We make robotics teaching kits and sell them through dealers to schools, labs and hobby programmers. They keep asking for a desktop pair of arms: a small leader arm moved by hand, and a follower arm that copies it, so that people can record movements and train software.

1. Volume: 1,500 sets a year.
2. Six motions on each arm: five joints plus a jaw on the follower, and five joints plus a finger trigger on the leader's pistol grip. The follower copies the leader joint for joint.
3. The follower reaches at least 290 mm from shoulder axis to fingertip, turns at least 100° each way on its base, and opens at least 70 mm between fingertips. Smooth plastic blocks must not slip out.
4. It lifts 50 g at full reach, in lifts of up to ten seconds.
5. The leader moves freely by one hand and bears a 5 N sideways push at the grip.
6. The follower carries our stock USB camera at the wrist, aimed at the fingertips: board 32 x 32 mm, holes on a 28 mm square, M12 lens.
7. Each arm's base covers no more than 170 x 110 mm of table and is held by our stock table clamp, whose round pad is 16 mm across. No holes in the table.
8. Both arms together weigh no more than 800 g, without adapters and clamps.
9. The follower runs from a 12 V, 72 W adapter. Both arms connect to a computer by USB. A wrong plug must do no damage, and pulling the plug must stop all powered motion.
10. Indoor use, 10 to 35 °C.
11. A dealer can change any drive with hand tools, from a short list of spares.
12. Factory cost: at most €450 a set, with tooling paid off over three years.

We have assembly benches, printers, a milling machine and small moulding presses. Our suppliers cover toolmaking, sheet metal, turning, casting, extrusion, circuit boards and cable sets.

# The design

**What 50 g at full reach asks of each joint**

I estimate the follower's moving masses, drives included: upper arm 50 g, forearm 45 g, wrist 23 g, hand 50 g, camera 15 g. With links of 109 mm and 100 mm, and the load held 107 mm beyond the wrist:

- Elbow, empty: 9.81 × (0.045×0.070 + 0.023×0.125 + 0.050×0.165 + 0.015×0.145) = 0.16 N m. The load adds 9.81 × 0.050 × 0.207 = 0.10, so 0.26 N m.
- Shoulder, empty: 0.16 + 9.81 × (0.133×0.109 + 0.050×0.070) = 0.34 N m. The load adds 9.81 × 0.050 × 0.316 = 0.155, so about 0.49 N m.

**Where the drives sit, and how large they are**

Bus servos bring motor, gears, encoder and output bearing in one case, and a dealer can change them. Two sizes suit: 57 g with 1.5 N m at stall, and 18 g with 0.52 N m. The continuous rating is a fifth of stall.

| Option | Result |
|---|---|
| Small servos throughout | The shoulder needs 0.49 of 0.52 N m: no margin |
| Large servos throughout | 39 g more at each of four outer joints adds 0.32 N m at the shoulder: 0.81 N m, over half of stall |
| Elbow drive moved to the shoulder, with a belt | Saves 0.018 × 9.81 × 0.109 = 0.02 N m, 4 %; not worth the parts |
| Large at base and shoulder, small beyond, each link on its horn | Shoulder at a third of stall, elbow at half: chosen |

Gravity does not turn the base, but its horn carries the whole 0.49 N m as a tipping load, so it gets the large servo too.

A large elbow servo could hold 0.26 N m continuously. It would raise the shoulder to 0.53 N m and end the sharing of one forearm between the arms. The brief asks for short lifts, so I keep the small one.

**A leader that the hand can turn**

Plain angle sensors would need bearings and a case of their own. I use six servos in the small case, geared 77.5:1 rather than 288.4:1, so a hand turns them easily. The same case lets both arms share forearm and wrist bracket, which saves two moulds and shortens the spares list. Five of them only read angles. The sixth also returns the trigger, with 0.043 / 0.038 = 1.1 N at its end.

**Joints held on both sides**

If the base stalls against an obstacle, the fingertip pushes with 1.5 / 0.323 = 4.6 N. That puts 4.6 × 0.214 = 1.0 N m sideways on the elbow. A one-sided joint leaves it to the servo's bearing. A fork over horn and idler, 29 mm apart, takes it as a pair of 34 N forces. So the pitch joints, jaw and trigger are forks. Raised arcs inside the cheeks stop each fork and centre it on the rims. Base yaw and wrist roll hang on the servo's own bearing.

**Holding to the table**

A free-standing base 110 mm deep, with its front edge under the shoulder and its weight in the middle, needs 0.49 / (9.81 × 0.055) = 0.9 kg. That is more than the limit for both arms, so both are clamped. The follower's base is a T of 76 x 154 mm with a ribbed land behind the servo, 18 mm wide between fences, for the 16 mm pad. The leader's hollow pedestal, 92.5 x 38 mm, takes the clamp through a rear mouth 32 mm wide, onto its floor.

**The hand and what it sees**

The moving finger is 58.2 mm long and swings 90°, so the tips part by 2 × 58.2 × sin 45° = 82 mm. Held continuously, the jaw servo presses with 0.104 / 0.0582 = 1.8 N. Bare plastic at a friction of 0.2 needs 1.2 N to hold 50 g. Soft pads at 0.5 need only 0.5 N, so both fingers get pads.

The camera stands 44.5 mm beside the roll axis, turned 31° inward. Its line of sight crosses the hand's centre plane 44.5 / tan 31° = 74 mm ahead, level with the fixed fingertip.

**Sixteen rigid plastic pieces a set**

That is 24,000 pieces a year. Printed at an hour each, they keep three printers running without a stop. Moulded at about 40 s each, they take 270 press hours. Aluminium sheet of 2 mm weighs almost twice as much as 2.5 mm of plastic. Moulding serves the cost aim and the mass limit.

| Pieces | Material | Process | What it asks of the shape |
|---|---|---|---|
| Base, leader plate | PC-ABS | moulded in two halves | ribs and hollows open downward |
| Cradles, upper arms, forearm, wrist bracket, trigger | PC-ABS | moulded with two slides | open channels and forks, draft, cross holes in the flanks |
| Jaws, grip, pedestal | PC-ABS | moulded with three or four slides | in fixed jaw and grip, screw-head channels that run out where a core draws |
| Camera mount | PC-ABS | moulded, slanted holes drilled | flat seat for the board |
| Finger pads | TPE | overmoulded | recess with keying ribs |
| Driver and step-down boards | FR4 | etched and reflowed | four corner screws |

PC-ABS stays stiff up to 90 °C, next to warm servos. The upper arm's waist has a back 24 mm wide and 3.8 mm thick. At shoulder stall the back alone sees 1500 / (24 × 3.8² / 6) = 26 MPa, about half of yield.

**Power and leads**

The follower's two large servos draw 1.4 A each at stall. The small ones run on 5 V from a step-down board: 6 A, which is about 2.7 A at 12 V. The sum is 5.5 A of the adapter's 6 A. The 5 V pair joins the chain between wrist pitch and wrist roll, so each side carries two servos, 3 A, which is the plugs' rating.

The leader has its own 5 V adapter. Its jack has a 2.5 mm pin, which the 12 V plug, bored 2.1 mm, cannot enter.

All servos take the same plug, and 12 V would ruin a small one. So both sockets of each large servo are filled for good, with plugs glued in: the base servo has a lead to the board and a short tail, the shoulder servo a tail and an empty plug. The two tails meet beside the base in a 3 A in-line plug that mates with no servo. The leader's lead is glued into its board, so it cannot be moved to the follower's. Tails on the small servos would do the same, but it would take 20 of them.

Leads run outside the links with slack at each joint that they cross, so a servo comes out without threading wires. Only the base servo's lead and tail pass through the window under it.

**Order of assembly and service**

1. Give each servo its bus address, centre it and fit its horn and, where it carries a fork, its idler. Glue the plugs into the two large ones.
2. Pass the base servo's lead and tail down through the window, screw the servo in from below, then fit the boards.
3. Add the cradle, shoulder servo, upper arm, elbow servo, forearm and wrist servo in turn, and join the tails of the two large servos.
4. Screw the roll servo to its bracket aside, then fit both.
5. Fit the fixed jaw and camera before the jaw servo, which covers their screws; then the moving jaw.
6. Build the leader upward from its pedestal in the same way, and glue its lead into its board.

All screws that hold parts have cross-recessed heads; those in the wire terminals are slotted. Changing a roll servo means taking the jaw or trigger servo out first.

**Check against the brief**

| Need | Verdict |
|---|---|
| 1,500 a year | Moulding met, at 18 × 1,500 × 40 s = 300 press hours: 16 moulds, two of them for the pads; forearm and wrist bracket are used twice. Bench hours are still to be worked out |
| Six motions each, copied | Met, except close to the table, where the controller holds the follower's shoulder up. With the leader at rest, its grip on the table, an exact copy would put the fingertips below the tabletop: shoulder height, upper arm, forearm and hand give 59 + 65 − 33 − 114 = −23 mm. The follower gives up the last 5 mm above the table, and its shoulder then stands about 9° off the leader's (28 mm over a 0.18 m lever): missed there |
| Reach 290 mm | Met: 323 mm |
| Base 100° each way | Met: 120° |
| Opening 70 mm | Met: 82 mm |
| No slipping | Met by calculation for blocks about 22 mm thick, where the fingers stand parallel; to be tested for others, which are held at an angle. Missed for the thickest: past 2 × arctan 0.5 = 53° the pads squeeze a block out, and they open to 67°. The jaw needs parallel fingers, or the buyer must limit the blocks |
| 50 g at full reach | Torque met, at about half of stall at most; ten-second heating to be tested |
| Free leader, 5 N push | To be tested, above all on the base servo's bearing: 5 × 0.331 = 1.7 N m with the arm stretched upward |
| Camera on the fingertips | Met where they close; with the jaw wide open, the moving fingertip stands over 50° off the line of sight: the lens's field must be checked, and the mount changed if it is narrower |
| Table area, clamp | Met: 76 x 154 and 92.5 x 38 mm |
| 800 g | 712 g by estimate, with the in-line plug; to be weighed |
| 12 V, 72 W | Met: 5.5 of 6 A with all six stalled; only a converter below 78 % efficiency would exceed it |
| USB, wrong plug, plug pulled | USB prepared, not yet met: each driver board has a place for its socket, but its circuit is still to be drawn. Plug pulled met: only its own adapter feeds an arm's servos. Wrong plug met within the set: the 12 V adapter does not fit the leader, and no loose plug brings 12 V to a 5 V servo. But a 19 V laptop plug of 5.5 x 2.5 mm fits both arms, and can stay below the follower's 7 A fuse: missed until both driver boards have an overvoltage cut-off. Spare large servos and leader boards must come with their plugs glued in too |
| 10 to 35 °C | To be tested; the step-down converter runs hottest |
| Drives changed with hand tools | Met, with four kinds of servo as spares, since the large one has other leads at the base than at the shoulder; a new one also needs its bus address set from a computer |
| €450 | Not costed: quotes for servos, boards and moulds, the last spread over 4,500 sets, must be added up before release; served by small servos beyond the shoulder, shared pieces and moulding |

Weak spots that stay open:

- Held level, even the empty follower is over its continuous ratings: 0.16 against 0.104 N m at the elbow, 0.34 against 0.30 at the shoulder. It should rest folded; the controller must see to that.
- There are no brakes and no stop button. With power off, the follower sinks. The buyer must say whether schools need a stop switch.
- The leader sinks when let go. At full stretch its weight asks about 0.29 N m, more than its shoulder servo's 0.215 N m stall. It needs a spring there.
- The follower's shoulder is 33 mm lower than the leader's, so the controller must keep its fingertips 5 mm off the table. A base 33 mm taller would level the two shoulders.
- The loose leads can snag; clips must be added beyond the follower's upper arm and on the leader.

design.py (build123d, millimetres) builds the pieces and their assembly, and ends with product, the parts list, where each made piece names the folder of its shop programs. Its other words: bodies: what moves as one, the first standing still; joins: how the copies of a body hold; joints: a tree, each at 0 in the pose drawn; cables: drawn only; order: each copy with the way it comes from, and how far; show: about six seconds of the product at work; stands: false if it is held, hung or bolted down; mounted: what a wall, door or bench holds; yearly: how many are made in a year; spec: the ratings, loads, sizes and flows of such a product; drives: what moves each axis; tools: tool points with their payload. Part 1 of 2:

FILE: design.py
"""Desktop teleoperation pair: a follower arm with a jaw and a wrist camera, and a leader arm with a pistol grip."""
import functools
import math
from collections import defaultdict

from build123d import *


# Each link is drawn with X forward, Y to the arm's left and Z up, about the axis that carries it.
# ---- Axes
UPPER_L, LEADER_L, ELBOW_OFF = 108, 99, 15
FORE_L, FORE_OFF = 100, 2
ROLL_X = 45  # wrist pitch axis to the face of the roll horn
JAW_X, JAW_OFF = 14, 7.5
JAW_SHUT, TRIGGER_SHUT = -17.8, -17
POSE = dict(base=40, shoulder=14, elbow=23.5, pitch=-46, roll=-89, hand=38)
LEADER_POSE = dict(base=40, shoulder=45.5, elbow=-25, pitch=69.5, roll=0, hand=21)  # at rest, the grip stands on the table
LIMITS = dict(base=(-120, 120), shoulder=(-40, 135), elbow=(-100, 78), pitch=(-100, 100), roll=(-150, 150))
JAW_TRAVEL, TRIGGER_TRAVEL = 90, 45
TABLE_GAP = 5  # the controller keeps the follower's fingertips this far above the table
LEADER_AT, LEADER_TURN = (-71, -351, 0), 85

# ---- Mouldings
WALL, RIB, DRAFT, FINE_DRAFT = 2.5, 1.6, 1, 0.6
SLIP, NIP = 0.1, 0.05  # play a side round a servo, and where its screws draw walls or cheeks in
SHUT_DRAFT = 3  # where a mould's halves shut on each other
LEAD_IN = 0.4
CLEAR_2, CLEAR_25, PILOT_2, PILOT_22, PILOT_25 = 2.2, 2.7, 1.6, 1.8, 2.0
SINK_D, SINK_H = 4.3, 2  # counterbore for a 2 mm pan head
TAP_HEAD, TAP_LEAD = (3.8, 1.3), 0.3  # head and blunt end of a 2 mm thread-forming screw
SUNK_D, SUNK_H = 4, 1.2  # counterbore of the screws that hold a servo's tail
REST_H = 1.2  # arcs inside a fork's cheeks: they end its way in, and centre it on the rims of horn and idler
SPOT_D, SPOT_H = 5.4, 0.6  # spot faces that let a screw reach two diameters deep
SPIGOT_D, SPIGOT_H = 4.8, 0.8  # centres a plate in the recess of a horn

# ---- Servos: the output axis is Z, the horn is on +Z and the tail points to -X
BIG_NOSE, BIG_TAIL, BIG_HALF, BIG_FACE, BIG_HORN = 11.25, 35.25, 14.25, 17, 19  # Dynamixel XL430
BIG_HORN_D, BIG_CIRCLE, BIG_CHAMFER, BIG_STEP, BIG_NICHE = 20.5, 16, 3.5, 3, 3.4
NICHE_Z = BIG_FACE - BIG_STEP
BIG_HOLES = [(x, y) for x in (8, -32) for y in (-11, 11)]
BIG_FLOOR, BIG_WELL = 14.5, 6  # floor of the recess for horn or idler, and well of the horn's centre screw
BIG_SOCKET = (-20, 9, -12.5)  # where the wires leave a plug
NOSE, TAIL, HALF, FACE, HORN = 9.5, 24.5, 10, 11.5, 14.5  # Dynamixel XL330
HORN_D, CIRCLE, HORN_T, HORN_WELL = 16, 12, 4.1, 5  # its maker lets a screw enter this horn 3 deep at most
HOLES = [(x, y) for x in (7.5, -22.5) for y in (-8, 8)]
TAIL_HOLES = HOLES[2:]
SOCKET = (-10.3, 7.9, -9)
HORN_FLOOR, CAP_T = 10, 2.5  # seat and journal of an idler
PLUG_W, PLUG_T, PLUG_H = 9.5, 3.8, 4.6  # JST EH, three pins, drawn as long as plug and socket mated
BOARD_PLUG_H, PLUG_WAY = 5.5, 10.6  # what a Molex 5264 plug stands out of its socket; width of a notch that lets a plug out
PLUG_NOSE, PLUG_PITCH, PLUG_GRIP = (8.4, 2.6, 3.5), 2.5, 0.04

# ---- Base
DECK, SEAT_TOP = 5.5, 11.5
BASE_NOSE, BASE_HALF = 14.3, 17.5
WING_FRONT, WING_REAR, WING_LEFT, WING_RIGHT = -28, -62, 69.5, -84.4
WING_RIM = 1.8
CLAMP_X, CLAMP_HALF, FENCE_H = -53, 9, 2.5  # land for the table clamp's jaw, behind the servo
WINDOW_L, WINDOW_HALF, NOTCH_H = 14, 13.8, 4  # opening under the base servo's plugs, and notches for their leads
BASE_RIBS = (-62, -42, -16, 16, 36, 56)
DRIVER_AT, DRIVER_Z, STEP_AT, STEP_Z = (-45, 47.5), 10.5, (-45, -52), 8.5
POST_D = 5.4
POST_FOOT, POST_PILOT = 7, 7.3
CLIP_AT = (-4.3, 23.5)

# ---- Boards
BOARD_T, DRIVER_CORNER, STEP_CORNER = 1.6, 2, 1.5
DRIVER_SIZE, DRIVER_HOLES = (42, 33), [(x, y) for x in (-18.5, 18.5) for y in (-14, 14)]
BUS_SOCKETS, SOCKET_H, SOCKET_PINS = [(-3.3, -12.5), (9, -12.5)], 6, -0.65  # Molex 5267: its pins stand off its middle
JACK_AT, JACK_TABS = (10.8, 3.3), [(0, 0, 0), (0, 6, 0), (-4.7, 3, 90)]
FEED_AT, FEED_PITCH = (1.7, 12.6), 3.5
JUMPER_AT, UART_AT, HEADER_PITCH = (-15, 2), (-13.5, -7), 2.54
USB_AT, USB_PEGS, USB_LUGS = (-8.7, 12.8), (2.89, -2.605), [(4.32, -3.105, 1.7), (4.32, 1.075, 1.4)]  # GCT USB4105
STEP_SIZE, STEP_HOLES = (60, 30), [(x, y) for x in (-26.5, 26.5) for y in (-11.5, 11.5)]
STEP_TERMINAL_X, STEP_PITCH, TERMINAL_MOUTH = 25.7, 5, 3.2
STEP_CANS, COIL_AT = [(-15.5, -4), (16.7, -4)], (-3.8, -6.5)
JACK_PIN, LEADER_JACK_PIN = 2, 2.5  # the 12 V plug, bored 2.1, can't enter the leader's socket

# ---- Shoulder cradles
CRADLE_Z, CRADLE_T, CRADLE_HALF, CRADLE_TOP = DECK + BIG_FACE + BIG_HORN, 3, 18.5, 52.3
CRADLE_SINK = 1.85
J2_Z = CRADLE_Z + CRADLE_T + BIG_HALF  # shoulder axis above the table
CRADLE_NOSE, CRADLE_TAIL, TAB_OUT = 14, -38, 16.7
SMALL_FLOOR, SMALL_CRADLE_TOP, SMALL_SINK = 4, 9.7, (4, 1.5)

# ---- Upper arms: outlines are (across, along, corner radius); a rest is (horn, front, bottom, top)
SEAT_HALF, SEAT_FRONT, SEAT_REAR, SEAT_RIM = 14.2, -0.5, -11.8, 11.4
FORK_HALF, FORK_R, FORK_SINK, FORK_BORE = 21.5, 12, 0.5, 9
CHEEK_HALF, CHEEK_R = 17.5, 8.5
UPPER = dict(length=UPPER_L, gap=BIG_HORN, radius=FORK_R, arch=(35, 12), web=3.8, rim=3.4, rest=(BIG_HORN_D, -2, 0, 12),
             front=[(FORK_HALF, 39, 22), (12, 55, 22), (12, 70, 60), (SEAT_HALF, 85, 60)],
             side=[(FORK_R, 26, 35), (-2, 47, 16), (-2, 78, 80), (SEAT_FRONT, 94, 80)], back=[(SEAT_REAR, 100, 200), (-10.2, 70, 200), (-10.6, 35, 200)],
             pocket=(34, 95), ribs=[(0, 45, 0), (0, 64, 0)])
LEADER = dict(length=LEADER_L, gap=HORN, radius=CHEEK_R, arch=(29.5, 4), web=3.2, rim=3, rest=(HORN_D, -4.3, 2, 9),
              front=[(CHEEK_HALF, 33, 18), (11, 49, 22), (11, 62, 50), (SEAT_HALF, 77, 50)],
              side=[(5, 28, 100), (0.8, 50, 60), (SEAT_FRONT, 86, 100)], back=[(SEAT_REAR, 80, 300), (-10, 36, 300)],
              pocket=(32.2, 86), ribs=[(0, z, a) for z in (41, 59, 77) for a in (45, -45)])  # crossed ribs against twist

# ---- Forearm and wrist
FORE_TOP, FORE_KNEE, FORE_END, FORE_TAPER = 14.5, 18.5, 81.5, (10, 74)
SCOOP_X, SCOOP_DEPTH = 6, 11
FORE_EDGE = 0.5
FORE_RIBS = (30, 51)
REST_X, WRIST_REST = (2.5, 10.5), 5.5
WEB_X, WEB_HALF, WEB_RIGHT, LIP_H = 16.5, 12, -25.5, 1.5

# ---- Hand
PLATE_T, PLATE_TOP, PLATE_HALF = 4, 17.5, 14.2
SHELF_X = PLATE_T + 2 * (HALF + SLIP)  # far wall of the last servo's seat
JAW_BACK, JAW_HALF, JAW_WALL_TOP, JAW_RAMP = -20, 15, -9, 29
CORNER_R, GUTTER, MOUTH_H = 1.1, 0.7, 4  # inside corners of the fixed jaw, and their reliefs under and beside the servo
FINGER_TIP, FINGER_SHOULDER, FINGER_SLOPE = 58.2, 24.6, 0.68
FINGER_SHIFT = 10.8  # the fixed finger has the outline of the moving one, this much further out
FINGER = [(36.2, 9.5, 20), (FINGER_TIP, 4.6, 4.8)]
PAD = [(26.3, 13.6, 0.6), (35.1, 7.8, 20), (56.6, 3.1, 3.3)]
PAD_T, PAD_RIBS = 2.4, [(-4.2, 12), (0, 20), (4.2, 12)]
BRIDGE_HALF = 12.5
PAD_PROUD, BRIDGE_X, JAW_TOP, BACK_R = 0.4, 16.3, 10.5, 2.2
CREST_X = BRIDGE_X - 3
FIXED_FACE = [(35.3, -13.5), (FINGER_TIP + FINGER_SHIFT, -10.3)]
FIXED_BACK = [(44, JAW_BACK, 60), (63, -15.8, 12), (FINGER_TIP + FINGER_SHIFT, -13.3)]
MOVING_BACK = [(26, JAW_TOP, 50), (51.2, 6.2, 14), (FINGER_TIP, 2.9)]
MOUNT_T, MOUNT_SINK, MOUNT_SCREWS = 2.5, 2.4, [(-10.3, -6.5), (-10.3, 6.5)]  # the mount's fastening, whose nuts and screw tips turn clear of the roll servo
MOUNT_SIDES, MOUNT_LEG, MOUNT_FRONT, MOUNT_BAR = (-20, 17), 4, 1.8, (-25.3, -30.5)
CAMERA_AT, CAMERA_TILT, CAMERA_SIZE, CAMERA_T, CAMERA_HOLES = (-4.5, -44.5, -1.5), 31, 32, 1.2, 28
CAMERA_LEAD = (2.5, 0)
LEDGE_BOTTOM, LEDGE_REAR, LEDGE_RIM, LEDGE_LIP, LEDGE_JAW, LEDGE_PILOT = -27, -14.5, 11.5, 2, 4.2, 6
LEDGE_SPOT, LIP_RIM, GROOVE = 4, 11.3, 1.5  # the screw heads pass through the lip and draw the board onto the groove's flat front wall

# ---- Leader
PEDESTAL_X, PEDESTAL_HALF, PEDESTAL_H = (-79, 13.5), 19, 46
PEDESTAL_WALL, PEDESTAL_ROOF = 3.4, 4.2
PEDESTAL_PILOT = 5.3
TRUSS_OUTER, TRUSS_INNER = [(35.8, 7.5), (35.8, 39), (12.5, 7.5)], [(4, 8), (31, 38.5), (4, 38.5)]
LEADER_DECK = PEDESTAL_H + 5.5
L2_Z = LEADER_DECK + FACE + HORN + SMALL_FLOOR + HALF
LEADER_DRIVER_AT, LEADER_DRIVER_Z = (-56.5, 0), 58.5
PLATE_SCREWS = [(x, y) for x in (5, -28.5) for y in (-15.6, 15.6)]
GRIP_L, GRIP_REAR, GRIP_FRONT, GRIP_HALF, GRIP_NECK, GRIP_FLARE = 72, -27.5, -16.5, 11.8, 28, 23.6
TRIGGER_L, TRIGGER_R, TRIGGER_BORE, HOOK = 38, 9, 5, (-6.5, 7, 17)

DOWN = (Align.CENTER, Align.CENTER, Align.MAX)
UP = (Align.CENTER, Align.CENTER, Align.MIN)
CUT, KEEP = Mode.SUBTRACT, Mode.INTERSECT
FAR = 60


def lean(depth, angle=DRAFT):
    return depth * math.tan(math.radians(angle))


def outline(*corners):
    """A face through corners (u, v) or (u, v, radius)."""
    turning = sum(a[0] * b[1] - a[1] * b[0] for a, b in zip(corners, corners[1:] + corners[:1]))
    with BuildSketch() as face:
        Polygon(*[c[:2] for c in corners[::1 if turning > 0 else -1]], align=None)
        for u, v, radius in (c for c in corners if len(c) == 3):
            fillet(face.vertices().sort_by_distance((u, v, 0))[0], radius)
    return face.sketch


def panel(u0, u1, v0, v1, *radius):
    return outline((u0, v0, *radius), (u1, v0, *radius), (u1, v1, *radius), (u0, v1, *radius))


def about_u(*half):
    """An outline that is symmetric about its first axis."""
    return outline(*half, *[(u, -v, *r) for u, v, *r in reversed(half)])


def about_v(*half):
    return outline(*half, *[(-u, v, *r) for u, v, *r in reversed(half)])


def rounded(face, radius):
    """The face with its outer corners rounded."""
    return Face(face.outer_wire().offset_2d(-radius, Kind.INTERSECTION).offset_2d(radius, Kind.ARC))


def cheek(radius, *corners):
    """A round end about the origin, joined to an outline."""
    with BuildSketch() as face:
        Circle(radius)
        add(outline(*corners))
    return face.sketch


def tangent(radius, point, side):
    """Where a line from the point touches the circle about the origin."""
    angle = math.atan2(point[1], point[0]) + side * math.acos(radius / math.hypot(*point[:2]))
    return radius * math.cos(angle), radius * math.sin(angle)


def ring(diameter, start=0):
    """The four screws of a horn."""
    return [(diameter / 2 * math.cos(math.radians(a)), diameter / 2 * math.sin(math.radians(a))) for a in (start + 90 * k for k in range(4))]


def level(z):
    return Plane.XY.offset(z)


def across(x):
    """Sketch plane (y, z) at x; it faces +X."""
    return Plane.YZ.offset(x)


def flank(y):
    """Sketch plane (x, z) at y; it faces -Y."""
    return Plane.XZ.offset(-y)


def from_above(z):
    return Plane(origin=(0, 0, z), x_dir=(1, 0, 0), z_dir=(0, 0, -1))


def spots(plane, points):
    return Locations(*[plane.location * Pos(*p) for p in points])


def cored_hole(diameter, depth):
    """Cuts the hole that a tapered core pin leaves, with a lead-in for its screw."""
    Cone(diameter / 2 - lean(depth / 2, FINE_DRAFT), diameter / 2 + lean(depth / 2, FINE_DRAFT), depth, align=DOWN, mode=CUT)
    Cone(diameter / 2 - 0.1, diameter / 2 + 0.3, LEAD_IN, align=DOWN, mode=CUT)


def seat(mouth, u0, u1, v0, v1, depth):
    """Cuts a servo's seat, of these sizes at its floor, with draft and a lead-in."""
    draft = lean(depth, FINE_DRAFT)
    for grow, deep, angle in ((draft, depth, FINE_DRAFT), (draft + LEAD_IN, LEAD_IN + 0.1, 45)):
        extrude(mouth * panel(u0 - grow, u1 + grow, v0 - grow, v1 + grow), deep, taper=angle, mode=CUT)


def spigot(diameter):
    """The pilot that centres a plate in its horn."""
    with BuildPart() as pilot:
        Cylinder(diameter / 2, SPIGOT_H, align=DOWN)
        chamfer(pilot.edges().sort_by(Axis.Z)[0], LEAD_IN)
    return pilot.part


def fork_gap(radius, half, end):
    """Plan of the gap between two cheeks, with a lead-in at their tips."""
    return about_u((-radius - 1, half + 2 * LEAD_IN), (1 - radius, half), (end, half))


def rest_face(horn, *corners):
    """Side view of the rests in a fork: the outline, less the horn."""
    with BuildSketch() as face:
        add(outline(*corners))
        Circle(horn / 2 + NIP, mode=CUT)
    return face.sketch


@functools.cache
def fork_rests():
    """The rests of a fork that is cored from below: they stand ahead of the horn and above it."""
    (x0, x1), high = REST_X, 2 * HORN_D
    with BuildPart() as rests:
        extrude(flank(0) * rest_face(HORN_D, (x0, 0), (x1, 0), (x1 + lean(high), high), (x0 - lean(high), high)), CHEEK_HALF, both=True)
        extrude(level(-1) * panel(-FAR, FAR, REST_H - HORN, HORN - REST_H), high + 2, taper=FINE_DRAFT, mode=CUT)
    return rests.part


def fork_room(radius, side):
    """The room in a fork that is cored from below; it is narrowest at the upper rims of horn and idler."""
    with BuildPart() as room:
        extrude(level(-radius - 1) * fork_gap(radius, HORN + NIP + lean(radius + 1 + HORN_D / 2, FINE_DRAFT), FAR), 30, taper=FINE_DRAFT)
        extrude(flank(0) * side, FAR, both=True, mode=KEEP)
        add(fork_rests(), mode=CUT)
    return room.part


def tail_holes(points, half):
    """Cuts the counterbored cross holes for a servo's tail, from both flanks."""
    with Locations(*[Plane(origin=(x, s * half, z), z_dir=(0, s, 0)) for x, z in points for s in (1, -1)]):
        CounterBoreHole(CLEAR_2 / 2, SUNK_D / 2, SUNK_H, half - FACE + 0.5)


# ---------------------------------------------------------------- follower mouldings
@functools.cache
def base_hollow():
    """The ribbed underside of the base."""
    with BuildPart() as hollow:
        with BuildSketch():
            add(base_plan())
            offset(amount=-WALL, kind=Kind.INTERSECTION)
            for y in BASE_RIBS:
                add(panel(WING_REAR, WING_FRONT, y - RIB / 2, y + RIB / 2), mode=CUT)
            add(panel(DRIVER_AT[0] - RIB / 2, DRIVER_AT[0] + RIB / 2, WING_RIGHT, WING_LEFT), mode=CUT)
            for x in (-6, CLAMP_X):
                add(panel(x - RIB / 2, x + RIB / 2, -BASE_HALF + 1, BASE_HALF - 1), mode=CUT)
            for y in (-CLAMP_HALF, 0, CLAMP_HALF):  # a grid takes the clamp's force straight to the table
                add(panel(WING_REAR, DRIVER_AT[0], y - RIB / 2, y + RIB / 2), mode=CUT)
            with Locations(*on_wing(DRIVER_AT, DRIVER_HOLES), *on_wing(STEP_AT, STEP_HOLES)):
                Rectangle(POST_FOOT, POST_FOOT, mode=CUT)
        extrude(amount=DECK - WALL, taper=DRAFT)
    return hollow.part


def base_plan():
    return outline((BASE_NOSE, -BASE_HALF, 1.5), (BASE_NOSE, BASE_HALF, 1.5), (WING_FRONT, BASE_HALF, 4), (WING_FRONT, WING_LEFT, 2), (WING_REAR, WING_LEFT, 2),
                   (WING_REAR, WING_RIGHT, 2), (WING_FRONT, WING_RIGHT, 2), (WING_FRONT, -BASE_HALF, 4))


def on_wing(centre, holes):
    return [(centre[0] - v, centre[1] + u) for u, v in holes]


def make_base():
    inner = BIG_HALF + 0.15
    with BuildPart() as base:
        extrude(base_plan(), DECK, taper=DRAFT)
        edge, rear = BASE_HALF - lean(DECK), -BIG_TAIL - 0.15
        extrude(level(DECK) * about_u((BASE_NOSE - 0.3, edge - 0.15, 1.2), (rear - 3, edge - 0.15, 1.5)), SEAT_TOP - DECK, taper=DRAFT)
        seat(from_above(SEAT_TOP), rear, FAR, -inner, inner, SEAT_TOP - DECK)  # open at the front
        for points, top in ((on_wing(DRIVER_AT, DRIVER_HOLES), DRIVER_Z), (on_wing(STEP_AT, STEP_HOLES), STEP_Z), (BIG_HOLES, DECK + BIG_STEP)):
            with spots(level(DECK), points):
                Cone(POST_D / 2, POST_D / 2 - lean(top - DECK), top - DECK, align=UP)
        end = WING_RIGHT + lean(DECK) + 0.1
        extrude(level(DECK) * panel(WING_REAR + 2, WING_FRONT - 2, end, end + WING_RIM, 0.8), STEP_Z + BOARD_T - DECK, taper=DRAFT)
        for s in (1, -1):  # fences keep the clamp's jaw off the boards
            extrude(level(DECK) * panel(WING_REAR + 1, DRIVER_AT[0] + 1, s * CLAMP_HALF, s * (CLAMP_HALF + RIB), 0.6), FENCE_H, taper=DRAFT)
        add(base_hollow(), mode=CUT)
        for points, top in ((on_wing(DRIVER_AT, DRIVER_HOLES), DRIVER_Z), (on_wing(STEP_AT, STEP_HOLES), STEP_Z)):
            with spots(level(top), points):
                cored_hole(PILOT_25, POST_PILOT)
        with spots(level(DECK + BIG_STEP), BIG_HOLES):
            cored_hole(CLEAR_25, WALL + BIG_STEP)
        with spots(level(DECK - WALL), BIG_HOLES):
            Cylinder(SPOT_D / 2, 2 * SPOT_H, mode=CUT)
        add(plug_window(), mode=CUT)
    return base.part


def plug_window():
    """The base servo's lead and tail pass down through this window, and lie in notches under the rim."""
    x = BIG_SOCKET[0]
    with BuildPart() as window:
        extrude(from_above(DECK) * panel(x - WINDOW_L / 2, x + WINDOW_L / 2, -WINDOW_HALF, WINDOW_HALF, 2), WALL + 0.1, taper=-10)
        extrude(panel(x - PLUG_W / 2, x + PLUG_W / 2, -BASE_HALF - 0.5, BASE_HALF + 0.5), NOTCH_H, taper=SHUT_DRAFT)
    return window.part


def make_shoulder_cradle():
    """Origin on the face of the base horn."""
    top, axis = CRADLE_TOP - CRADLE_Z, J2_Z - CRADLE_Z
    tab_top = axis + BIG_HOLES[0][1] + BIG_NICHE - 0.15
    with BuildPart() as cradle:
        for x, wall in ((BIG_HOLES[0][0], BIG_NOSE + 1), (BIG_HOLES[2][0], -BIG_TAIL - 1)):  # tabs that reach into the corners of the servo
            s = math.copysign(1, x)
            extrude(flank(0) * outline((x - s * (BIG_NICHE - 0.2), CRADLE_T), (wall, CRADLE_T), (wall, tab_top), (x - s * (BIG_NICHE - 0.35), tab_top, 1)), TAB_OUT, both=True)
        seat(from_above(tab_top), -FAR, FAR, -NICHE_Z - NIP, NICHE_Z + NIP, tab_top - CRADLE_T)
        extrude(panel(CRADLE_TAIL, CRADLE_NOSE, -CRADLE_HALF, CRADLE_HALF, 1), CRADLE_T, taper=DRAFT)
        for x0, x1 in ((BIG_NOSE + SLIP, CRADLE_NOSE - lean(CRADLE_T)), (CRADLE_TAIL + lean(CRADLE_T), -BIG_TAIL - SLIP)):
            extrude(flank(0) * outline((x0, CRADLE_T), (x1, CRADLE_T), (x1 - lean(top - CRADLE_T), top, 0.6), (x0 + lean(top - CRADLE_T), top, 0.6)), TAB_OUT, both=True)
        for y in (FAR + NICHE_Z, -NICHE_Z):  # room for horn and idler
            with BuildSketch(flank(y)), Locations((0, axis)):
                Circle(BIG_HORN_D / 2 + 0.25)
            extrude(amount=FAR, mode=CUT)
        with spots(flank(0), [(x, axis + y) for x, y in BIG_HOLES if y < 0]):
            Cylinder(CLEAR_25 / 2, FAR, mode=CUT)
        add(spigot(BIG_WELL - 2 * SLIP))
        with spots(level(CRADLE_T), ring(BIG_CIRCLE)):
            CounterBoreHole(CLEAR_2 / 2, SINK_D / 2, CRADLE_SINK, CRADLE_T)
    return cradle.part


def upright_face(length, radius, front):
    return about_v((front[0][0], -radius - 1), *front, (SEAT_HALF, length + SEAT_RIM + 1))


def upright_side(length, radius, side, back):
    top = length + SEAT_RIM
    return cheek(radius, tangent(radius, side[0], -1), *side, (SEAT_FRONT, top - lean(-SEAT_REAR), 0.8), (SEAT_REAR, top, 0.8), *back, tangent(radius, back[-1], 1))


def upright(length, gap, radius, arch, web, rim, rest, front, side, back, pocket, ribs):
    """An upper arm: a fork over the shoulder servo, a waisted column cored from the front, and a seat for the elbow servo's tail."""
    top, foot, reach = length + SEAT_RIM, -radius - 1, radius + 2
    face, profile = upright_face(length, radius, front), upright_side(length, radius, side, back)
    from_front = Plane(origin=(reach, 0, 0), x_dir=(0, -1, 0), z_dir=(-1, 0, 0))
    horn, ahead, low, high = rest
    half = gap + NIP + lean(reach + horn / 2, FINE_DRAFT)
    with BuildPart() as rests:  # behind the horn and above it, where they clear the cradle
        extrude(flank(0) * rest_face(horn, (ahead, low), (ahead, high), (-reach, high + lean(reach)), (-reach, low - lean(reach))), half, both=True)
        extrude(from_front.offset(reach) * panel(REST_H - gap, gap - REST_H, foot, top), reach + 1, taper=FINE_DRAFT, mode=CUT)
    with BuildPart() as window:
        extrude(from_front * about_v((half + 2 * LEAD_IN, foot), (half, foot + 2), (half, arch[0] + lean(reach, FINE_DRAFT), arch[1])), 2 * reach, taper=FINE_DRAFT)
        add(rests.part, mode=CUT)
    with BuildPart() as pockets:
        with BuildSketch(from_front, mode=Mode.PRIVATE) as cells:
            add(face)
            offset(amount=-rim + lean(reach, FINE_DRAFT), kind=Kind.INTERSECTION)
            add(panel(-FAR, FAR, *pocket), mode=KEEP)
            add(about_v((gap + WALL, foot), (gap + WALL, arch[0] + WALL, arch[1] + WALL)), mode=CUT)
            for y, z, angle in ribs:
                with Locations((y, z)):
                    Rectangle(FAR, RIB, rotation=angle, mode=CUT)
        for cell in cells.faces():
            if cell.area > 15:
                extrude(from_front * rounded(cell, 0.7), reach - SEAT_REAR - web, taper=FINE_DRAFT)
        extrude(flank(0) * Pos(web, 0) * profile, FAR, both=True, mode=KEEP)  # their floor follows the back
    with BuildPart() as arm:
        extrude(flank(0) * profile, FAR, both=True)
        extrude(across(0) * face, FAR, both=True, mode=KEEP)
        add(window.part, mode=CUT)
        add(pockets.part, mode=CUT)
        seat(from_front.offset(reach - SEAT_FRONT), -FACE - NIP, FACE + NIP, length - HALF - SLIP, top + 5, TAIL - ELBOW_OFF + SEAT_FRONT + SLIP)
        tail_holes([(ELBOW_OFF + x, length + y) for x, y in TAIL_HOLES], SEAT_HALF)
    return arm.part


def make_upper_arm():
    with BuildPart() as arm:
        add(upright(**UPPER))
        with spots(flank(0), ring(BIG_CIRCLE)):
            Cylinder(CLEAR_2 / 2, FAR, mode=CUT)
        with Locations(flank(0)):
            Cylinder(FORK_BORE / 2, FAR, mode=CUT)
        for y in (1, -1):
            with spots(flank(y * FORK_HALF), ring(BIG_CIRCLE)):
                Cylinder(SINK_D / 2, 2 * FORK_SINK, mode=CUT)
    return arm.part


def forearm_plan(elbow=CHEEK_HALF, wrist=FACE + WALL):
    return about_u((-CHEEK_R - 2, elbow), (FORE_TAPER[0], elbow, 100), (FORE_TAPER[1], wrist, 100), (FORE_END + 2, wrist))


def forearm_side(inset=0.0):
    knee = (FORE_KNEE + inset / 6, FORE_TOP - inset, 8 - inset)
    return knee, tangent(CHEEK_R - inset, knee, 1)


@functools.cache
def forearm_room():
    """The channel, open underneath."""
    height, (knee, start) = FORE_TOP + CHEEK_R, forearm_side(WALL)
    with BuildPart() as room:
        draft = lean(2 * CHEEK_R, FINE_DRAFT)
        extrude(level(-CHEEK_R) * forearm_plan(HORN + NIP + draft, FACE + NIP + draft), height, taper=FINE_DRAFT)
        extrude(flank(0) * outline((-FAR, -FAR), (FORE_L, -FAR), (FORE_L, knee[1]), knee, start, (-FAR, start[1])), FAR, both=True, mode=KEEP)
        fillet([e for e in room.edges() if min((e @ t).Z for t in (0, 1)) > start[1] - 0.1 and abs((e @ 0.5).Y) > HALF], WALL / 4)
        add(fork_rests(), mode=CUT)
    return room.part


def forearm_lead_in(x0, x1, half):
    """Flares the channel's end, from x1 out to x0."""
    with BuildPart() as flare:
        extrude(level(-CHEEK_R) * about_u((x0, half + 2.5 * LEAD_IN), (x1, half - LEAD_IN / 2)), FORE_TOP + CHEEK_R, taper=FINE_DRAFT)
    return flare.part


def forearm_mouth():
    return forearm_lead_in(FORE_END + 1, FORE_END - 2, FACE)


def make_forearm():
    knee, start = forearm_side()
    height, stop = FORE_TOP + CHEEK_R, FORE_L - TAIL - SLIP
    with BuildPart() as scoop:  # for the nose of the elbow servo
        with BuildSketch(level(-2)):
            with Locations((SCOOP_X, 0)):
                Ellipse(SCOOP_DEPTH, HORN - 0.3)
            add(panel(-FAR, SCOOP_X, -HORN - NIP, HORN + NIP))
        extrude(amount=height)
        add(fork_rests(), mode=CUT)
    with BuildPart() as arm:
        extrude(flank(0) * cheek(CHEEK_R, (0, -CHEEK_R), (FORE_END, -CHEEK_R, 1.5), (FORE_END - lean(height), FORE_TOP, 1), knee, start), FAR, both=True)
        extrude(forearm_plan(), FAR, both=True, mode=KEEP)
        fillet([e for e in arm.edges() if (e @ 0).Y * (e @ 1).Y > 0 and abs((e @ 0).X - (e @ 1).X) > CHEEK_R], FORE_EDGE)
        add(forearm_room(), mode=CUT)
        add(scoop.part, mode=CUT)
        extrude(panel(stop, FORE_L, -FACE - NIP, FACE + NIP), height, mode=CUT)  # notch for the tail of the wrist servo
        add(forearm_lead_in(-CHEEK_R - 1, 2 - CHEEK_R, HORN), mode=CUT)
        add(forearm_mouth(), mode=CUT)
        top = FORE_TOP - WALL
        for x1, low in [(stop, 1 - CHEEK_R)] + [(x, 2) for x in FORE_RIBS]:
            rib = outline((x1 - RIB, top + 1), (x1, top + 1), (x1 - lean(top - low, FINE_DRAFT), low), (x1 - RIB + lean(top - low, FINE_DRAFT), low))
            extrude(flank(0) * rib, FACE + 1.2 + (HORN - FACE) * max(FORE_TAPER[1] - x1, 0) / (FORE_TAPER[1] - FORE_TAPER[0]), both=True)
        with spots(flank(0), ring(CIRCLE)):
            Cylinder(CLEAR_2 / 2, FAR, mode=CUT)
        tail_holes([(FORE_L + x, FORE_OFF + y) for x, y in TAIL_HOLES], FACE + WALL)
    return arm.part


def plug_notches():
    """The plugs of the roll servo are drawn back into these and lifted out."""
    with BuildPart() as notches:
        for s in (1, -1):
            extrude(across(WEB_X) * panel(SOCKET[0] - PLUG_WAY / 2, SOCKET[0] + PLUG_WAY / 2, s * 5.7, s * (WEB_HALF + 2), 0.6), 5)
    return notches.part


def make_wrist_bracket():
    back = ROLL_X - HORN - FACE
    with BuildPart() as bracket:
        extrude(flank(0) * cheek(CHEEK_R, (0, -CHEEK_R), (WEB_X, -CHEEK_R - 0.5), (WEB_X, CHEEK_R + 0.5), (0, CHEEK_R)), CHEEK_HALF, both=True)
        mouth, root = HORN + NIP + lean(HORN_D, FINE_DRAFT), HORN + NIP - lean(WEB_X - HORN_D / 2, FINE_DRAFT)
        extrude(about_u((-CHEEK_R - 1, mouth + 2 * LEAD_IN), (1 - CHEEK_R, mouth), (WEB_X, root)), FAR, both=True, mode=CUT)
        extrude(flank(0) * rest_face(HORN_D, (0, WRIST_REST - lean(WEB_X)), (WEB_X, WRIST_REST), (WEB_X, -WRIST_REST), (0, lean(WEB_X) - WRIST_REST)), mouth, both=True)
        extrude(about_u((0, HORN - REST_H), (WEB_X, HORN - REST_H - lean(WEB_X, FINE_DRAFT))), FAR, both=True, mode=CUT)
        web = about_u((WEB_RIGHT, WEB_HALF, 1.5), (NOSE + 1.5, WEB_HALF, 1.5), (HORN, CHEEK_R + 0.5), (CHEEK_HALF, CHEEK_R + 0.5))
        extrude(across(WEB_X) * web, back - WEB_X + LIP_H)
        seat(Plane(origin=(back + LIP_H, 0, 0), x_dir=(0, 1, 0), z_dir=(-1, 0, 0)), -FAR, FAR, -HALF - SLIP, HALF + SLIP, LIP_H)
        add(plug_notches(), mode=CUT)
        with spots(across(WEB_X), HOLES):
            Cylinder(CLEAR_2 / 2, WALL, align=UP, mode=CUT)
        with spots(flank(0), ring(CIRCLE)):
            Cylinder(CLEAR_2 / 2, FAR, mode=CUT)
    return bracket.part


def finger_plan(half, start, shift=0.0):
    shoulder = FINGER_SHOULDER + (CHEEK_HALF - half) / FINGER_SLOPE
    return about_u((start, half), *[(x + shift, y, r) for x, y, r in [(shoulder, half, 6), *FINGER]])


def fixed_face(x):
    (x0, z0), (x1, z1) = FIXED_FACE
    return z0 + (z1 - z0) * (x - x0) / (x1 - x0)


def pad(shift, sign, face, back):
    """The soft inlay of a finger: it fills the recess down to one wall from the finger's back."""
    ends = PAD[0][0] + shift - 2, FINGER_TIP + shift
    floor = [(x, z - sign * (WALL - 0.3), *r) for x, z, *r in back]
    profile = outline((ends[0], face(ends[0]) - sign * PAD_PROUD), (ends[0], floor[0][1]), *floor, (ends[1] + 1, face(ends[1] + 1) - sign * PAD_PROUD))
    start = face(ends[1]) - sign * (PAD_PROUD + 0.2)
    with BuildPart() as inlay:
        extrude(Plane(origin=(0, 0, start), x_dir=(1, 0, 0), z_dir=(0, 0, sign)) * about_u(*[(x + shift, y, r) for x, y, r in PAD]), 12, taper=DRAFT)
        extrude(flank(0) * profile, FAR, both=True, mode=KEEP)
        for y, length in PAD_RIBS:  # ribs of the finger key it and keep it thin
            x0, x1 = ends[0], ends[0] + length
            crest = Plane(origin=(0, 0, face(x0) + sign * PAD_T), x_dir=(1, 0, 0), z_dir=(0, 0, sign))
            extrude(crest * panel(x0, x1, y - 0.65, y + 0.65, 0.6), 10, taper=-FINE_DRAFT, mode=CUT)
    return inlay.part


@functools.cache
def make_fixed_pad():
    return pad(FINGER_SHIFT, -1, fixed_face, FIXED_BACK)


@functools.cache
def make_moving_pad():
    return pad(0, 1, lambda x: 0, [(PAD[0][0] + 6, JAW_TOP - 1.4, 30), *MOVING_BACK[1:]])


def horn_plate(face, z0, z1):
    """The plate by which a hand is screwed to the roll horn; its inner face has draft."""
    with BuildPart() as plate:
        extrude(across(0) * face, PLATE_T)
        extrude(flank(0) * outline((0, z0), (PLATE_T, z0), (PLATE_T - lean(z1 - z0, FINE_DRAFT), z1), (0, z1)), FAR, both=True, mode=KEEP)
        add(across(0) * spigot(SPIGOT_D))
    return plate.part


def head_floor(points, sink, z):
    """Where the head of the screw at z bears in its channel, whose floor has draft."""
    return PLATE_T - sink + lean(max(v for _, v in points) - z, FINE_DRAFT)


def head_seats(points, sink):
    return [(head_floor(points, sink, z), y, z) for y, z in points]


def head_channels(points, sink, width, top):
    """Room for the screw heads behind the servo: channels that run out at the plate's top, as the seat's core draws."""
    low = min(z for _, z in points) - width / 2
    half = width / 2 + lean(top - low, FINE_DRAFT)
    with BuildPart() as channels:
        for y in {round(y, 3) for y, _ in points}:
            extrude(from_above(top) * panel(head_floor(points, sink, top), PLATE_T + 1, -y - half, -y + half), top - low, taper=FINE_DRAFT)
    return channels.part


HAND_SCREWS = ring(CIRCLE, 45)


def jaw_seat(floor):
    """The room of the jaw servo. Its round corners clear the servo's sharp edges: a gutter runs round the land that it stands on, and the walls step back above its screws."""
    top, ramp = JAW_WALL_TOP + 2 * CORNER_R, JAW_WALL_TOP - MOUTH_H
    draft = lean(top - floor, FINE_DRAFT)
    x0, x1, half = PLATE_T - draft, SHELF_X + draft, FACE + NIP + draft
    with BuildPart() as mouth:
        extrude(from_above(top) * panel(x0, x1, -half - CORNER_R, half + CORNER_R, CORNER_R), top - ramp, taper=FINE_DRAFT)
        extrude(across(0) * about_v((FACE, ramp), (JAW_HALF, top)), FAR, both=True, mode=KEEP)  # the step is the servo's lead-in
    with BuildPart() as room:
        extrude(from_above(top) * panel(x0, x1, -half, half), top - floor + GUTTER, taper=FINE_DRAFT)
        fillet(room.edges().group_by(Axis.Z)[0], CORNER_R)
        extrude(level(floor - GUTTER) * panel(PLATE_T + 2, SHELF_X - 2, 2 - FACE, FACE - 2), GUTTER, taper=60, mode=CUT)
        add(mouth.part)
        extrude(flank(0) * outline((SHELF_X, JAW_WALL_TOP - LEAD_IN - 0.1), (SHELF_X + 1, JAW_WALL_TOP + LEAD_IN + 0.1), (SHELF_X, top)), FACE, both=True)
    return room.part


def jaw_well():
    """Cored out between servo and pad."""
    half = JAW_HALF - WALL - 0.3
    with BuildPart() as well:
        extrude(from_above(JAW_WALL_TOP) * panel(SHELF_X + 2.2, PAD[0][0] + FINGER_SHIFT - 2, -half, half, 2), JAW_WALL_TOP - JAW_BACK - WALL, taper=DRAFT)
        fillet(well.edges().group_by(Axis.Z)[0], WALL / 2)
    return well.part


def make_fixed_jaw():
    """Origin on the face of the roll horn."""
    floor = JAW_OFF - TAIL - SLIP
    with BuildPart() as jaw:
        extrude(flank(0) * outline((0, JAW_BACK, 1), *FIXED_BACK, *FIXED_FACE[::-1], (JAW_RAMP, JAW_WALL_TOP, 2), (0, JAW_WALL_TOP)), FAR, both=True)
        extrude(finger_plan(JAW_HALF, -1, FINGER_SHIFT), FAR, both=True, mode=KEEP)
        round_back(jaw, -1, 1.5)
        add(horn_plate(about_v((PLATE_HALF + 0.2, floor), (PLATE_HALF + 0.2 - lean(PLATE_TOP - floor, FINE_DRAFT), PLATE_TOP, 3)), floor, PLATE_TOP))
        fillet(jaw.edges().sort_by_distance((PLATE_T, 0, JAW_WALL_TOP))[0], CORNER_R)  # the plate's root
        add(jaw_seat(floor), mode=CUT)
        add(jaw_well(), mode=CUT)
        add(make_fixed_pad(), mode=CUT)
        add(head_channels(HAND_SCREWS, SINK_H, SUNK_D, PLATE_TOP), mode=CUT)
        add(head_channels(MOUNT_SCREWS, MOUNT_SINK, SINK_D, PLATE_TOP), mode=CUT)
        with spots(across(0), HAND_SCREWS + MOUNT_SCREWS):
            Cylinder(CLEAR_2 / 2, PLATE_T, align=UP, mode=CUT)
        tail_holes([(JAW_X + y, JAW_OFF + x) for x, y in TAIL_HOLES], JAW_HALF)
    return jaw.part


def round_back(jaw, sign, start):
    """Rounds the edges between a finger's back and its flanks."""
    def faces_of(edge):
        return [f.normal_at(edge @ 0.5) for f in jaw.faces() if any(edge.is_same(e) for e in f.edges())]
    edges = [e for e in jaw.edges() if (e @ 0.5).X > start and any(n.Z * sign > 0.5 for n in faces_of(e)) and any(abs(n.Z) < 1e-3 for n in faces_of(e))]
    jaw.part = jaw.part.fillet(BACK_R, edges)


def jaw_fork():
    return fork_room(CHEEK_R, outline((-FAR, -FAR), (-FAR, FAR), (BRIDGE_X - 2, FAR), (BRIDGE_X - 2, JAW_TOP), (BRIDGE_X, 0), (FINGER_SHOULDER, 0), (FINGER_SHOULDER, -FAR)))


def jaw_side():
    crest, heel = (CREST_X, JAW_TOP), (FINGER_SHOULDER - 3, 0)
    return cheek(CHEEK_R, tangent(CHEEK_R, heel, -1), heel, (FINGER_TIP, 0), *MOVING_BACK[::-1], crest, tangent(CHEEK_R, crest, 1))


def make_moving_jaw():
    """Origin on the jaw axis; the pad faces -Z."""
    with BuildPart() as jaw:
        extrude(flank(0) * jaw_side(), FAR, both=True)
        extrude(finger_plan(CHEEK_HALF, -CHEEK_R - 1), FAR, both=True, mode=KEEP)
        round_back(jaw, 1, CREST_X)
        add(jaw_fork(), mode=CUT)
        extrude(across(BRIDGE_X - 3) * panel(-BRIDGE_HALF, BRIDGE_HALF, WALL, JAW_TOP - WALL, 1.2), PAD[0][0] - 2 - BRIDGE_X + 3, taper=DRAFT, mode=CUT)  # cored out from the fork
        add(make_moving_pad(), mode=CUT)
        with spots(flank(0), ring(CIRCLE, -JAW_SHUT)):
            Cylinder(CLEAR_2 / 2, FAR, mode=CUT)
    return jaw.part


CAMERA_FRAME = Pos(*CAMERA_AT) * Rot(0, 0, CAMERA_TILT)  # X is the line of sight, from the front of the board
CAMERA_SCREWS = [(CAMERA_HOLES / 2, s * CAMERA_HOLES / 2) for s in (1, -1)]


def on_camera(x, y):
    return tuple((CAMERA_FRAME * Pos(x, y, 0)).position)[:2]


def camera_slot():
    """The groove that the board's lower edge stands in. Its front wall is the board's flat seat; floor and rear wall open toward both ends."""
    edge, rear = CAMERA_SIZE / 2 + 0.1, -GROOVE
    with BuildPart() as slot:
        extrude(level(sum(MOUNT_SIDES) / 2) * outline(on_camera(0, edge), on_camera(rear, edge), on_camera(rear, LEDGE_RIM - 2), on_camera(0, LEDGE_RIM - 2)), 20, both=True, taper=-FINE_DRAFT)
        extrude(outline(on_camera(0, -FAR), on_camera(0, FAR), on_camera(FAR, 0)), FAR, both=True, mode=CUT)
    return slot.part


def mount_blank():
    (z0, z1), (low, high) = MOUNT_SIDES, MOUNT_BAR
    rear = -GROOVE - LEDGE_LIP
    with BuildPart() as mount:
        with BuildSketch(across(-MOUNT_T)):
            add(outline((high, z0), (-12, z0, 1), (-6.5, z0 + 8, 2), (-6.5, z1 - 5, 2), (-12, z1, 1), (high, z1)))
            add(panel(low, -JAW_HALF, z0 + MOUNT_LEG, z1 - MOUNT_LEG, 1.5), mode=CUT)
            Circle(HORN_D / 2 + 0.2, mode=CUT)
        extrude(amount=MOUNT_T)
        with BuildSketch(across(0)):  # the legs are deeper above the jaw
            add(panel(high, -JAW_HALF - 0.3, z0, z1))
            add(panel(low, 0, z0 + MOUNT_LEG, z1 - MOUNT_LEG, 1.5), mode=CUT)
        extrude(amount=MOUNT_FRONT, taper=3)
        ledge = outline((-1, LEDGE_BOTTOM), (-1, high), on_camera(LEDGE_JAW, LEDGE_RIM), on_camera(-CAMERA_T / 2, LEDGE_RIM), on_camera(-CAMERA_T / 2, LIP_RIM), on_camera(rear, LIP_RIM),
                        (*on_camera(rear, LEDGE_RIM + 6.5), 1), (LEDGE_REAR, LEDGE_BOTTOM - 0.3))
        extrude(level(z0) * ledge, z1 - z0)
        add(camera_slot(), mode=CUT)
        with BuildSketch(across(-MOUNT_T)):  # nut pockets
            with Locations(*MOUNT_SCREWS):
                RegularPolygon(2.05, 6, major_radius=False, rotation=30)
        extrude(amount=1.6, mode=CUT)
        with spots(across(0), MOUNT_SCREWS):
            Cylinder(CLEAR_2 / 2, 2 * MOUNT_T, mode=CUT)
    return mount.part


def make_camera_mount():
    with BuildPart() as mount:
        add(mount_blank())
        with Locations(*[CAMERA_FRAME * across(0).location * Pos(*p) for p in CAMERA_SCREWS]):
            with Locations((0, 0, -CAMERA_T / 2)):
                Cylinder(LEDGE_SPOT / 2, 6, align=DOWN, mode=CUT)
            Cylinder(PILOT_2 / 2, 2 * LEDGE_PILOT, mode=CUT)
    return mount.part


# ---------------------------------------------------------------- leader mouldings
def pedestal_room(side):
    """Half of the tunnel through the pedestal, cored from one end."""
    (x0, x1), inner = PEDESTAL_X, PEDESTAL_HALF - PEDESTAL_WALL + 0.4
    with BuildPart() as room:
        mouth = Plane(origin=(x1 if side > 0 else x0, 0, 0), x_dir=(0, -side, 0), z_dir=(-side, 0, 0))
        extrude(mouth * panel(-inner, inner, PEDESTAL_WALL - 0.4, PEDESTAL_H - PEDESTAL_ROOF + 0.4, 3), (x1 - x0) / 2, taper=FINE_DRAFT)
    return room.part

def make_pedestal():
    """The table clamp's jaw enters the rear mouth and bears on the floor, which lies flat on the table."""
    (x0, x1), half = PEDESTAL_X, PEDESTAL_HALF
    middle = (x0 + x1) / 2
    with BuildPart() as pedestal:
        extrude(across(x0) * panel(-half, half, 0, PEDESTAL_H, 1), x1 - x0)
        for s in (1, -1):
            add(pedestal_room(s), mode=CUT)
            for corners in (TRUSS_OUTER, TRUSS_INNER):
                window = outline(*[(middle + s * x, z, 2) for x, z in corners])
                extrude(flank(-half) * window, -PEDESTAL_WALL - 1, mode=CUT)
                extrude(flank(half) * window, PEDESTAL_WALL + 1, mode=CUT)
        with spots(level(PEDESTAL_H), PLATE_SCREWS):
            cored_hole(PILOT_22, PEDESTAL_PILOT)
    return pedestal.part


def make_leader_plate():
    """Origin on the top of the pedestal."""
    deck, post = LEADER_DECK - PEDESTAL_H, LEADER_DRIVER_Z - PEDESTAL_H
    posts = [(LEADER_DRIVER_AT[0] - u, -v) for u, v in DRIVER_HOLES]
    with BuildPart() as plate:
        extrude(panel(*PEDESTAL_X, -PEDESTAL_HALF, PEDESTAL_HALF, 1.5), deck, taper=DRAFT)
        with BuildSketch():  # hollow underneath
            add(panel(PEDESTAL_X[0] + 2, PEDESTAL_X[1] - 2, -PEDESTAL_HALF + 2, PEDESTAL_HALF - 2))
            with Locations(*PLATE_SCREWS):
                Rectangle(6, 6, mode=CUT)
            add(panel(-56 - RIB / 2, -56 + RIB / 2, -FAR, FAR), mode=CUT)
        extrude(amount=deck - WALL, taper=DRAFT, mode=CUT)
        with spots(level(deck), posts):
            Cone(POST_D / 2, POST_D / 2 - lean(post - deck), post - deck, align=UP)
        with spots(level(post), posts):
            cored_hole(PILOT_25, POST_PILOT)
        extrude(level(deck) * panel(-TAIL - 2.2, NOSE + 2.2, -HALF, HALF), 2, taper=DRAFT)  # lips that locate the servo
        seat(from_above(deck + 2), -TAIL - SLIP, NOSE + SLIP, -FAR, FAR, 2)
        with spots(level(deck), HOLES):
            Cylinder(CLEAR_2 / 2, deck, align=DOWN, mode=CUT)
        with spots(level(deck), PLATE_SCREWS):
            Cylinder(SPOT_D / 2 - 0.4, 2 * SPOT_H, mode=CUT)
        with spots(level(deck - SPOT_H), PLATE_SCREWS):
            cored_hole(CLEAR_2 + 0.2, deck - SPOT_H)
        for s in (1, -1):  # notches for the leads of the base servo
            extrude(level(deck - WALL) * panel(SOCKET[0] - PLUG_WAY / 2, SOCKET[0] + PLUG_WAY / 2, s * 5.5, s * 16.5, 0.6), WALL, mode=CUT)
    return plate.part


def make_leader_cradle():
    """Origin on the face of the base horn."""
    axis, front, rear = SMALL_FLOOR + HALF, NOSE + 2, -TAIL - 2
    with BuildPart() as cradle:
        low = SMALL_FLOOR + 1
        extrude(flank(0) * outline((rear, 0), (front, 0), (front - lean(SMALL_CRADLE_TOP), SMALL_CRADLE_TOP, 1), (7.6, SMALL_CRADLE_TOP), (3.5, low), (3, SMALL_FLOOR), (-17, SMALL_FLOOR),
                                   (-19, SMALL_CRADLE_TOP, 1), (rear + lean(SMALL_CRADLE_TOP), SMALL_CRADLE_TOP, 1)), SEAT_HALF, both=True)
        with Locations(flank(0).location * Pos(0, axis)):
            Cylinder(CHEEK_R - 0.2, FAR, mode=CUT)
        seat(from_above(SMALL_CRADLE_TOP), -TAIL - SLIP, NOSE + SLIP, -FACE - NIP, FACE + NIP, SMALL_CRADLE_TOP - SMALL_FLOOR)
        for s in (1, -1):
            with Locations(*[Plane(origin=(x, s * SEAT_HALF, axis + y), z_dir=(0, s, 0)) for x, y in HOLES if y < 0]):
                CounterBoreHole(CLEAR_2 / 2, SMALL_SINK[0] / 2, SMALL_SINK[1], SEAT_HALF - FACE)
        add(spigot(SPIGOT_D))
        with spots(level(SMALL_FLOOR), ring(CIRCLE)):
            CounterBoreHole(CLEAR_2 / 2, SINK_D / 2, SINK_H, SMALL_FLOOR)
    return cradle.part


def make_leader_arm():
    with BuildPart() as arm:
        add(upright(**LEADER))
        with spots(flank(0), ring(CIRCLE)):
            Cylinder(CLEAR_2 / 2, FAR, mode=CUT)
    return arm.part


def make_grip():
    """Origin on the face of the roll horn; the post runs along X."""
    middle, thick, floor = (GRIP_REAR + GRIP_FRONT) / 2, GRIP_FRONT - GRIP_REAR, -TAIL - SLIP
    slope = lean(SEAT_HALF, FINE_DRAFT)
    with BuildPart() as grip:
        section = outline((0, GRIP_REAR), (SEAT_HALF, GRIP_REAR + slope, 1), (SEAT_HALF, GRIP_FRONT - slope, 1), (0, GRIP_FRONT), (-SEAT_HALF, GRIP_FRONT - slope, 1), (-SEAT_HALF, GRIP_REAR + slope, 1))
        extrude(across(0) * section, GRIP_L)
        extrude(about_u((-1, SEAT_HALF), (SHELF_X + WALL, SEAT_HALF, 10), (SHELF_X + 12, GRIP_HALF, 30), (GRIP_L + 1, GRIP_HALF - 1.5)), FAR, both=True, mode=KEEP)
        with Locations(across(GRIP_NECK).location * Pos(0, middle)):
            Cone(thick / 2 - 0.3, GRIP_FLARE / 2, GRIP_L - GRIP_NECK, align=UP)
        seat(from_above(GRIP_FRONT), PLATE_T - 1, SHELF_X, -FACE - NIP, FACE + NIP, GRIP_FRONT - floor)
        add(horn_plate(cheek(TRIGGER_R, (-SEAT_HALF, floor), (SEAT_HALF, floor), (SEAT_HALF, -8, 6), (TRIGGER_R - 0.5, 2), (0.5 - TRIGGER_R, 2), (-SEAT_HALF, -8, 6)), floor, TRIGGER_R + 1))
        from_below = Plane(origin=(GRIP_L, 0, middle), x_dir=(0, -1, 0), z_dir=(-1, 0, 0))  # the post is cored from below
        extrude(from_below * panel(-8.3, 8.3, -thick / 2 + 1.9, thick / 2 - 1.9, 1.5), GRIP_L - SHELF_X - WALL, taper=FINE_DRAFT, mode=CUT)
        with Locations(from_below):
            Cone(GRIP_FLARE / 2 - WALL, thick / 2 - 0.3 - WALL, GRIP_L - GRIP_NECK, align=UP, mode=CUT)
        add(head_channels(HAND_SCREWS, SINK_H, SUNK_D, TRIGGER_R), mode=CUT)
        with spots(across(0), HAND_SCREWS):
            Cylinder(CLEAR_2 / 2, PLATE_T, align=UP, mode=CUT)
        tail_holes([(JAW_X + y, x) for x, y in TAIL_HOLES], SEAT_HALF)
    return grip.part


def trigger_room():
    tip, crest, high = HOOK
    return outline((-FAR, -FAR), (FAR, -FAR), (FAR, TRIGGER_R - WALL), (crest + 8, TRIGGER_R - WALL, 5), (crest - 1, high - WALL, 3), (tip, high - WALL), (tip, FAR), (-FAR, FAR))


def make_trigger():
    """Origin on the trigger axis; the channel is open toward the grip."""
    tip, crest, high = HOOK
    end = TRIGGER_L - lean(2 * TRIGGER_R, SHUT_DRAFT)  # the open end leans, for the mould's halves shut along it
    with BuildPart() as trigger:
        extrude(flank(0) * cheek(TRIGGER_R, (0, -TRIGGER_R), (TRIGGER_L, -TRIGGER_R, 0.8), (end, TRIGGER_R, 0.8), (crest + 9, TRIGGER_R, 3), (crest, high, 5),
                                 (tip, high, 0.8), (tip, high - WALL), (1, high - WALL - 0.8), (1, TRIGGER_R - 1)), CHEEK_HALF, both=True)
        add(fork_room(TRIGGER_R, trigger_room()), mode=CUT)
        with spots(flank(0), ring(CIRCLE)):
            Cylinder(CLEAR_2 / 2, FAR, mode=CUT)
        with Locations(flank(0)):
            Cylinder(TRIGGER_BORE / 2, FAR, mode=CUT)
    return trigger.part


# ---------------------------------------------------------------- circuit boards
def pins(at, count, pitch, rows=1):
    """Pins along X, in rows along Y."""
    return [(at[0] + (i - (count - 1) / 2) * pitch, at[1] + (j - (rows - 1) / 2) * pitch) for j in range(rows) for i in range(count)]


def make_driver_board():
    with BuildPart() as board:
        with BuildSketch():
            RectangleRounded(*DRIVER_SIZE, DRIVER_CORNER)
            for points, d in ((DRIVER_HOLES, CLEAR_25), ([p for x, y in BUS_SOCKETS for p in pins((x, y + SOCKET_PINS), 3, PLUG_PITCH)], 0.85), (pins(FEED_AT, 2, FEED_PITCH), 1.2),
                              (pins(JUMPER_AT, 2, HEADER_PITCH, 3) + pins(UART_AT, 3, HEADER_PITCH), 1)):
                with Locations(*points):
                    Circle(d / 2, mode=CUT)
            for x, y, turn in JACK_TABS:
                with Locations((JACK_AT[0] + x, JACK_AT[1] + y)):
                    SlotOverall(3, 1, rotation=turn, mode=CUT)
            with Locations(*pins((USB_AT[0], USB_AT[1] + USB_PEGS[1]), 2, 2 * USB_PEGS[0])):
                Circle(0.325, mode=CUT)
            for x, y, length in USB_LUGS:
                with Locations(*pins((USB_AT[0], USB_AT[1] + y), 2, 2 * x)):
                    SlotOverall(length, 0.6, rotation=90, mode=CUT)
        extrude(amount=BOARD_T)
    return board.part


def make_step_down_board():
    with BuildPart() as board:
        with BuildSketch():
            RectangleRounded(*STEP_SIZE, STEP_CORNER)
            with Locations(*STEP_HOLES):
                Circle(CLEAR_25 / 2, mode=CUT)
            with GridLocations(2 * STEP_TERMINAL_X, STEP_PITCH, 2, 2):
                Circle(0.65, mode=CUT)
        extrude(amount=BOARD_T)
    return board.part


# ---------------------------------------------------------------- bought parts
def plug_seat(plane, grip=0.0):
    """The keyed pocket that a plug's nose enters; the plane faces into it."""
    w, t = PLUG_NOSE[0] + grip, PLUG_NOSE[1] + grip
    return plane * outline((-w / 2, -t / 2), (w / 2, -t / 2), (w / 2, t / 2 - 0.6), (w / 2 - 0.6, t / 2), (0.6 - w / 2, t / 2), (-w / 2, t / 2 - 0.6))


def socket_frame(socket, side):
    """Origin where the wires leave the plug, Z into the servo."""
    return Pos(socket[0], side * socket[1], socket[2]) * Rot(0, 0, 0 if side > 0 else 180)


def make_plug(height):
    with BuildPart() as plug:
        Box(PLUG_W, PLUG_T, height, align=UP)
        extrude(plug_seat(level(height), PLUG_GRIP), PLUG_NOSE[2])
        with GridLocations(PLUG_PITCH, 1, 3, 1):
            Box(1.7, 2.2, 3, align=UP, mode=CUT)
    return plug.part


def make_large_case():
    """Dynamixel XL430: 28.5 x 46.5 x 34, holes 22 x 40."""
    with BuildPart() as case:
        with BuildSketch(level(-BIG_FACE)) as plan:
            add(panel(-BIG_TAIL, BIG_NOSE, -BIG_HALF, BIG_HALF))
            chamfer(plan.vertices(), BIG_CHAMFER)
        extrude(amount=2 * BIG_FACE)
        for s in (1, -1):
            for x, y in BIG_HOLES:
                corner = panel(x - math.copysign(BIG_NICHE, x), 2 * x, y - math.copysign(BIG_NICHE, y), 2 * y)
                extrude(level(s * NICHE_Z) * corner, s * BIG_STEP, mode=CUT)
            with spots(level(s * NICHE_Z), BIG_HOLES):
                Cylinder(1.25, 13, mode=CUT)
            with Locations((0, 0, s * BIG_FACE)):
                Cylinder(BIG_HORN_D / 2 + 0.25, 2 * (BIG_FACE - BIG_FLOOR), mode=CUT)
            with Locations(*[(BIG_NOSE, s * 8 + y, 1.5) for y in (-0.7, 0.7)], *[(x + d, s * BIG_HALF, 0) for x in (0, -24) for d in (-0.7, 0.7)]):  # latches of the covers
                Box(0.8, 0.8, 4.6, mode=CUT)
            with Locations(across(BIG_NOSE).location * Pos(s * 8, 6), *[flank(s * BIG_HALF).location * Pos(x, z) for x in (0, -24) for z in (-6, 6)]):
                Cylinder(0.9, 3, mode=CUT)
            with Locations(socket_frame(BIG_SOCKET, s) * Pos(0, 0, PLUG_H)):
                Box(PLUG_W + 0.4, PLUG_T + 0.4, 12, align=DOWN, mode=CUT)
            extrude(plug_seat(Plane(socket_frame(BIG_SOCKET, s) * Pos(0, 0, PLUG_H))), PLUG_NOSE[2] + 0.2, mode=CUT)
        with BuildSketch(level(0.5 - NICHE_Z)):  # seam of the rear cover
            add(plan.sketch_local)
            offset(amount=-0.15, mode=CUT)
        extrude(amount=0.4, mode=CUT)
        with Locations((BIG_NOSE, 0, 1.5 - BIG_FACE)):  # lamp window
            Box(0.6, 8, 3.4, mode=CUT)
        Cylinder(4, BIG_FACE, align=UP, mode=CUT)
        with Locations((0, 0, -BIG_FACE)):
            Cylinder(1.25, 10, align=UP, mode=CUT)
    return case.part


def make_large_horn():
    with BuildPart() as horn:
        with Locations((0, 0, BIG_HORN)):
            Cylinder(BIG_HORN_D / 2, 4, align=DOWN)
            chamfer(horn.edges().sort_by(Axis.Z)[-1], LEAD_IN)
            Cylinder(3.97, BIG_HORN, align=DOWN)
            CounterBoreHole(1.25, BIG_WELL / 2, 3.2, 10.5)
        with spots(level(BIG_HORN), ring(BIG_CIRCLE)):
            Cylinder(1, 4, align=DOWN, mode=CUT)
    return horn.part
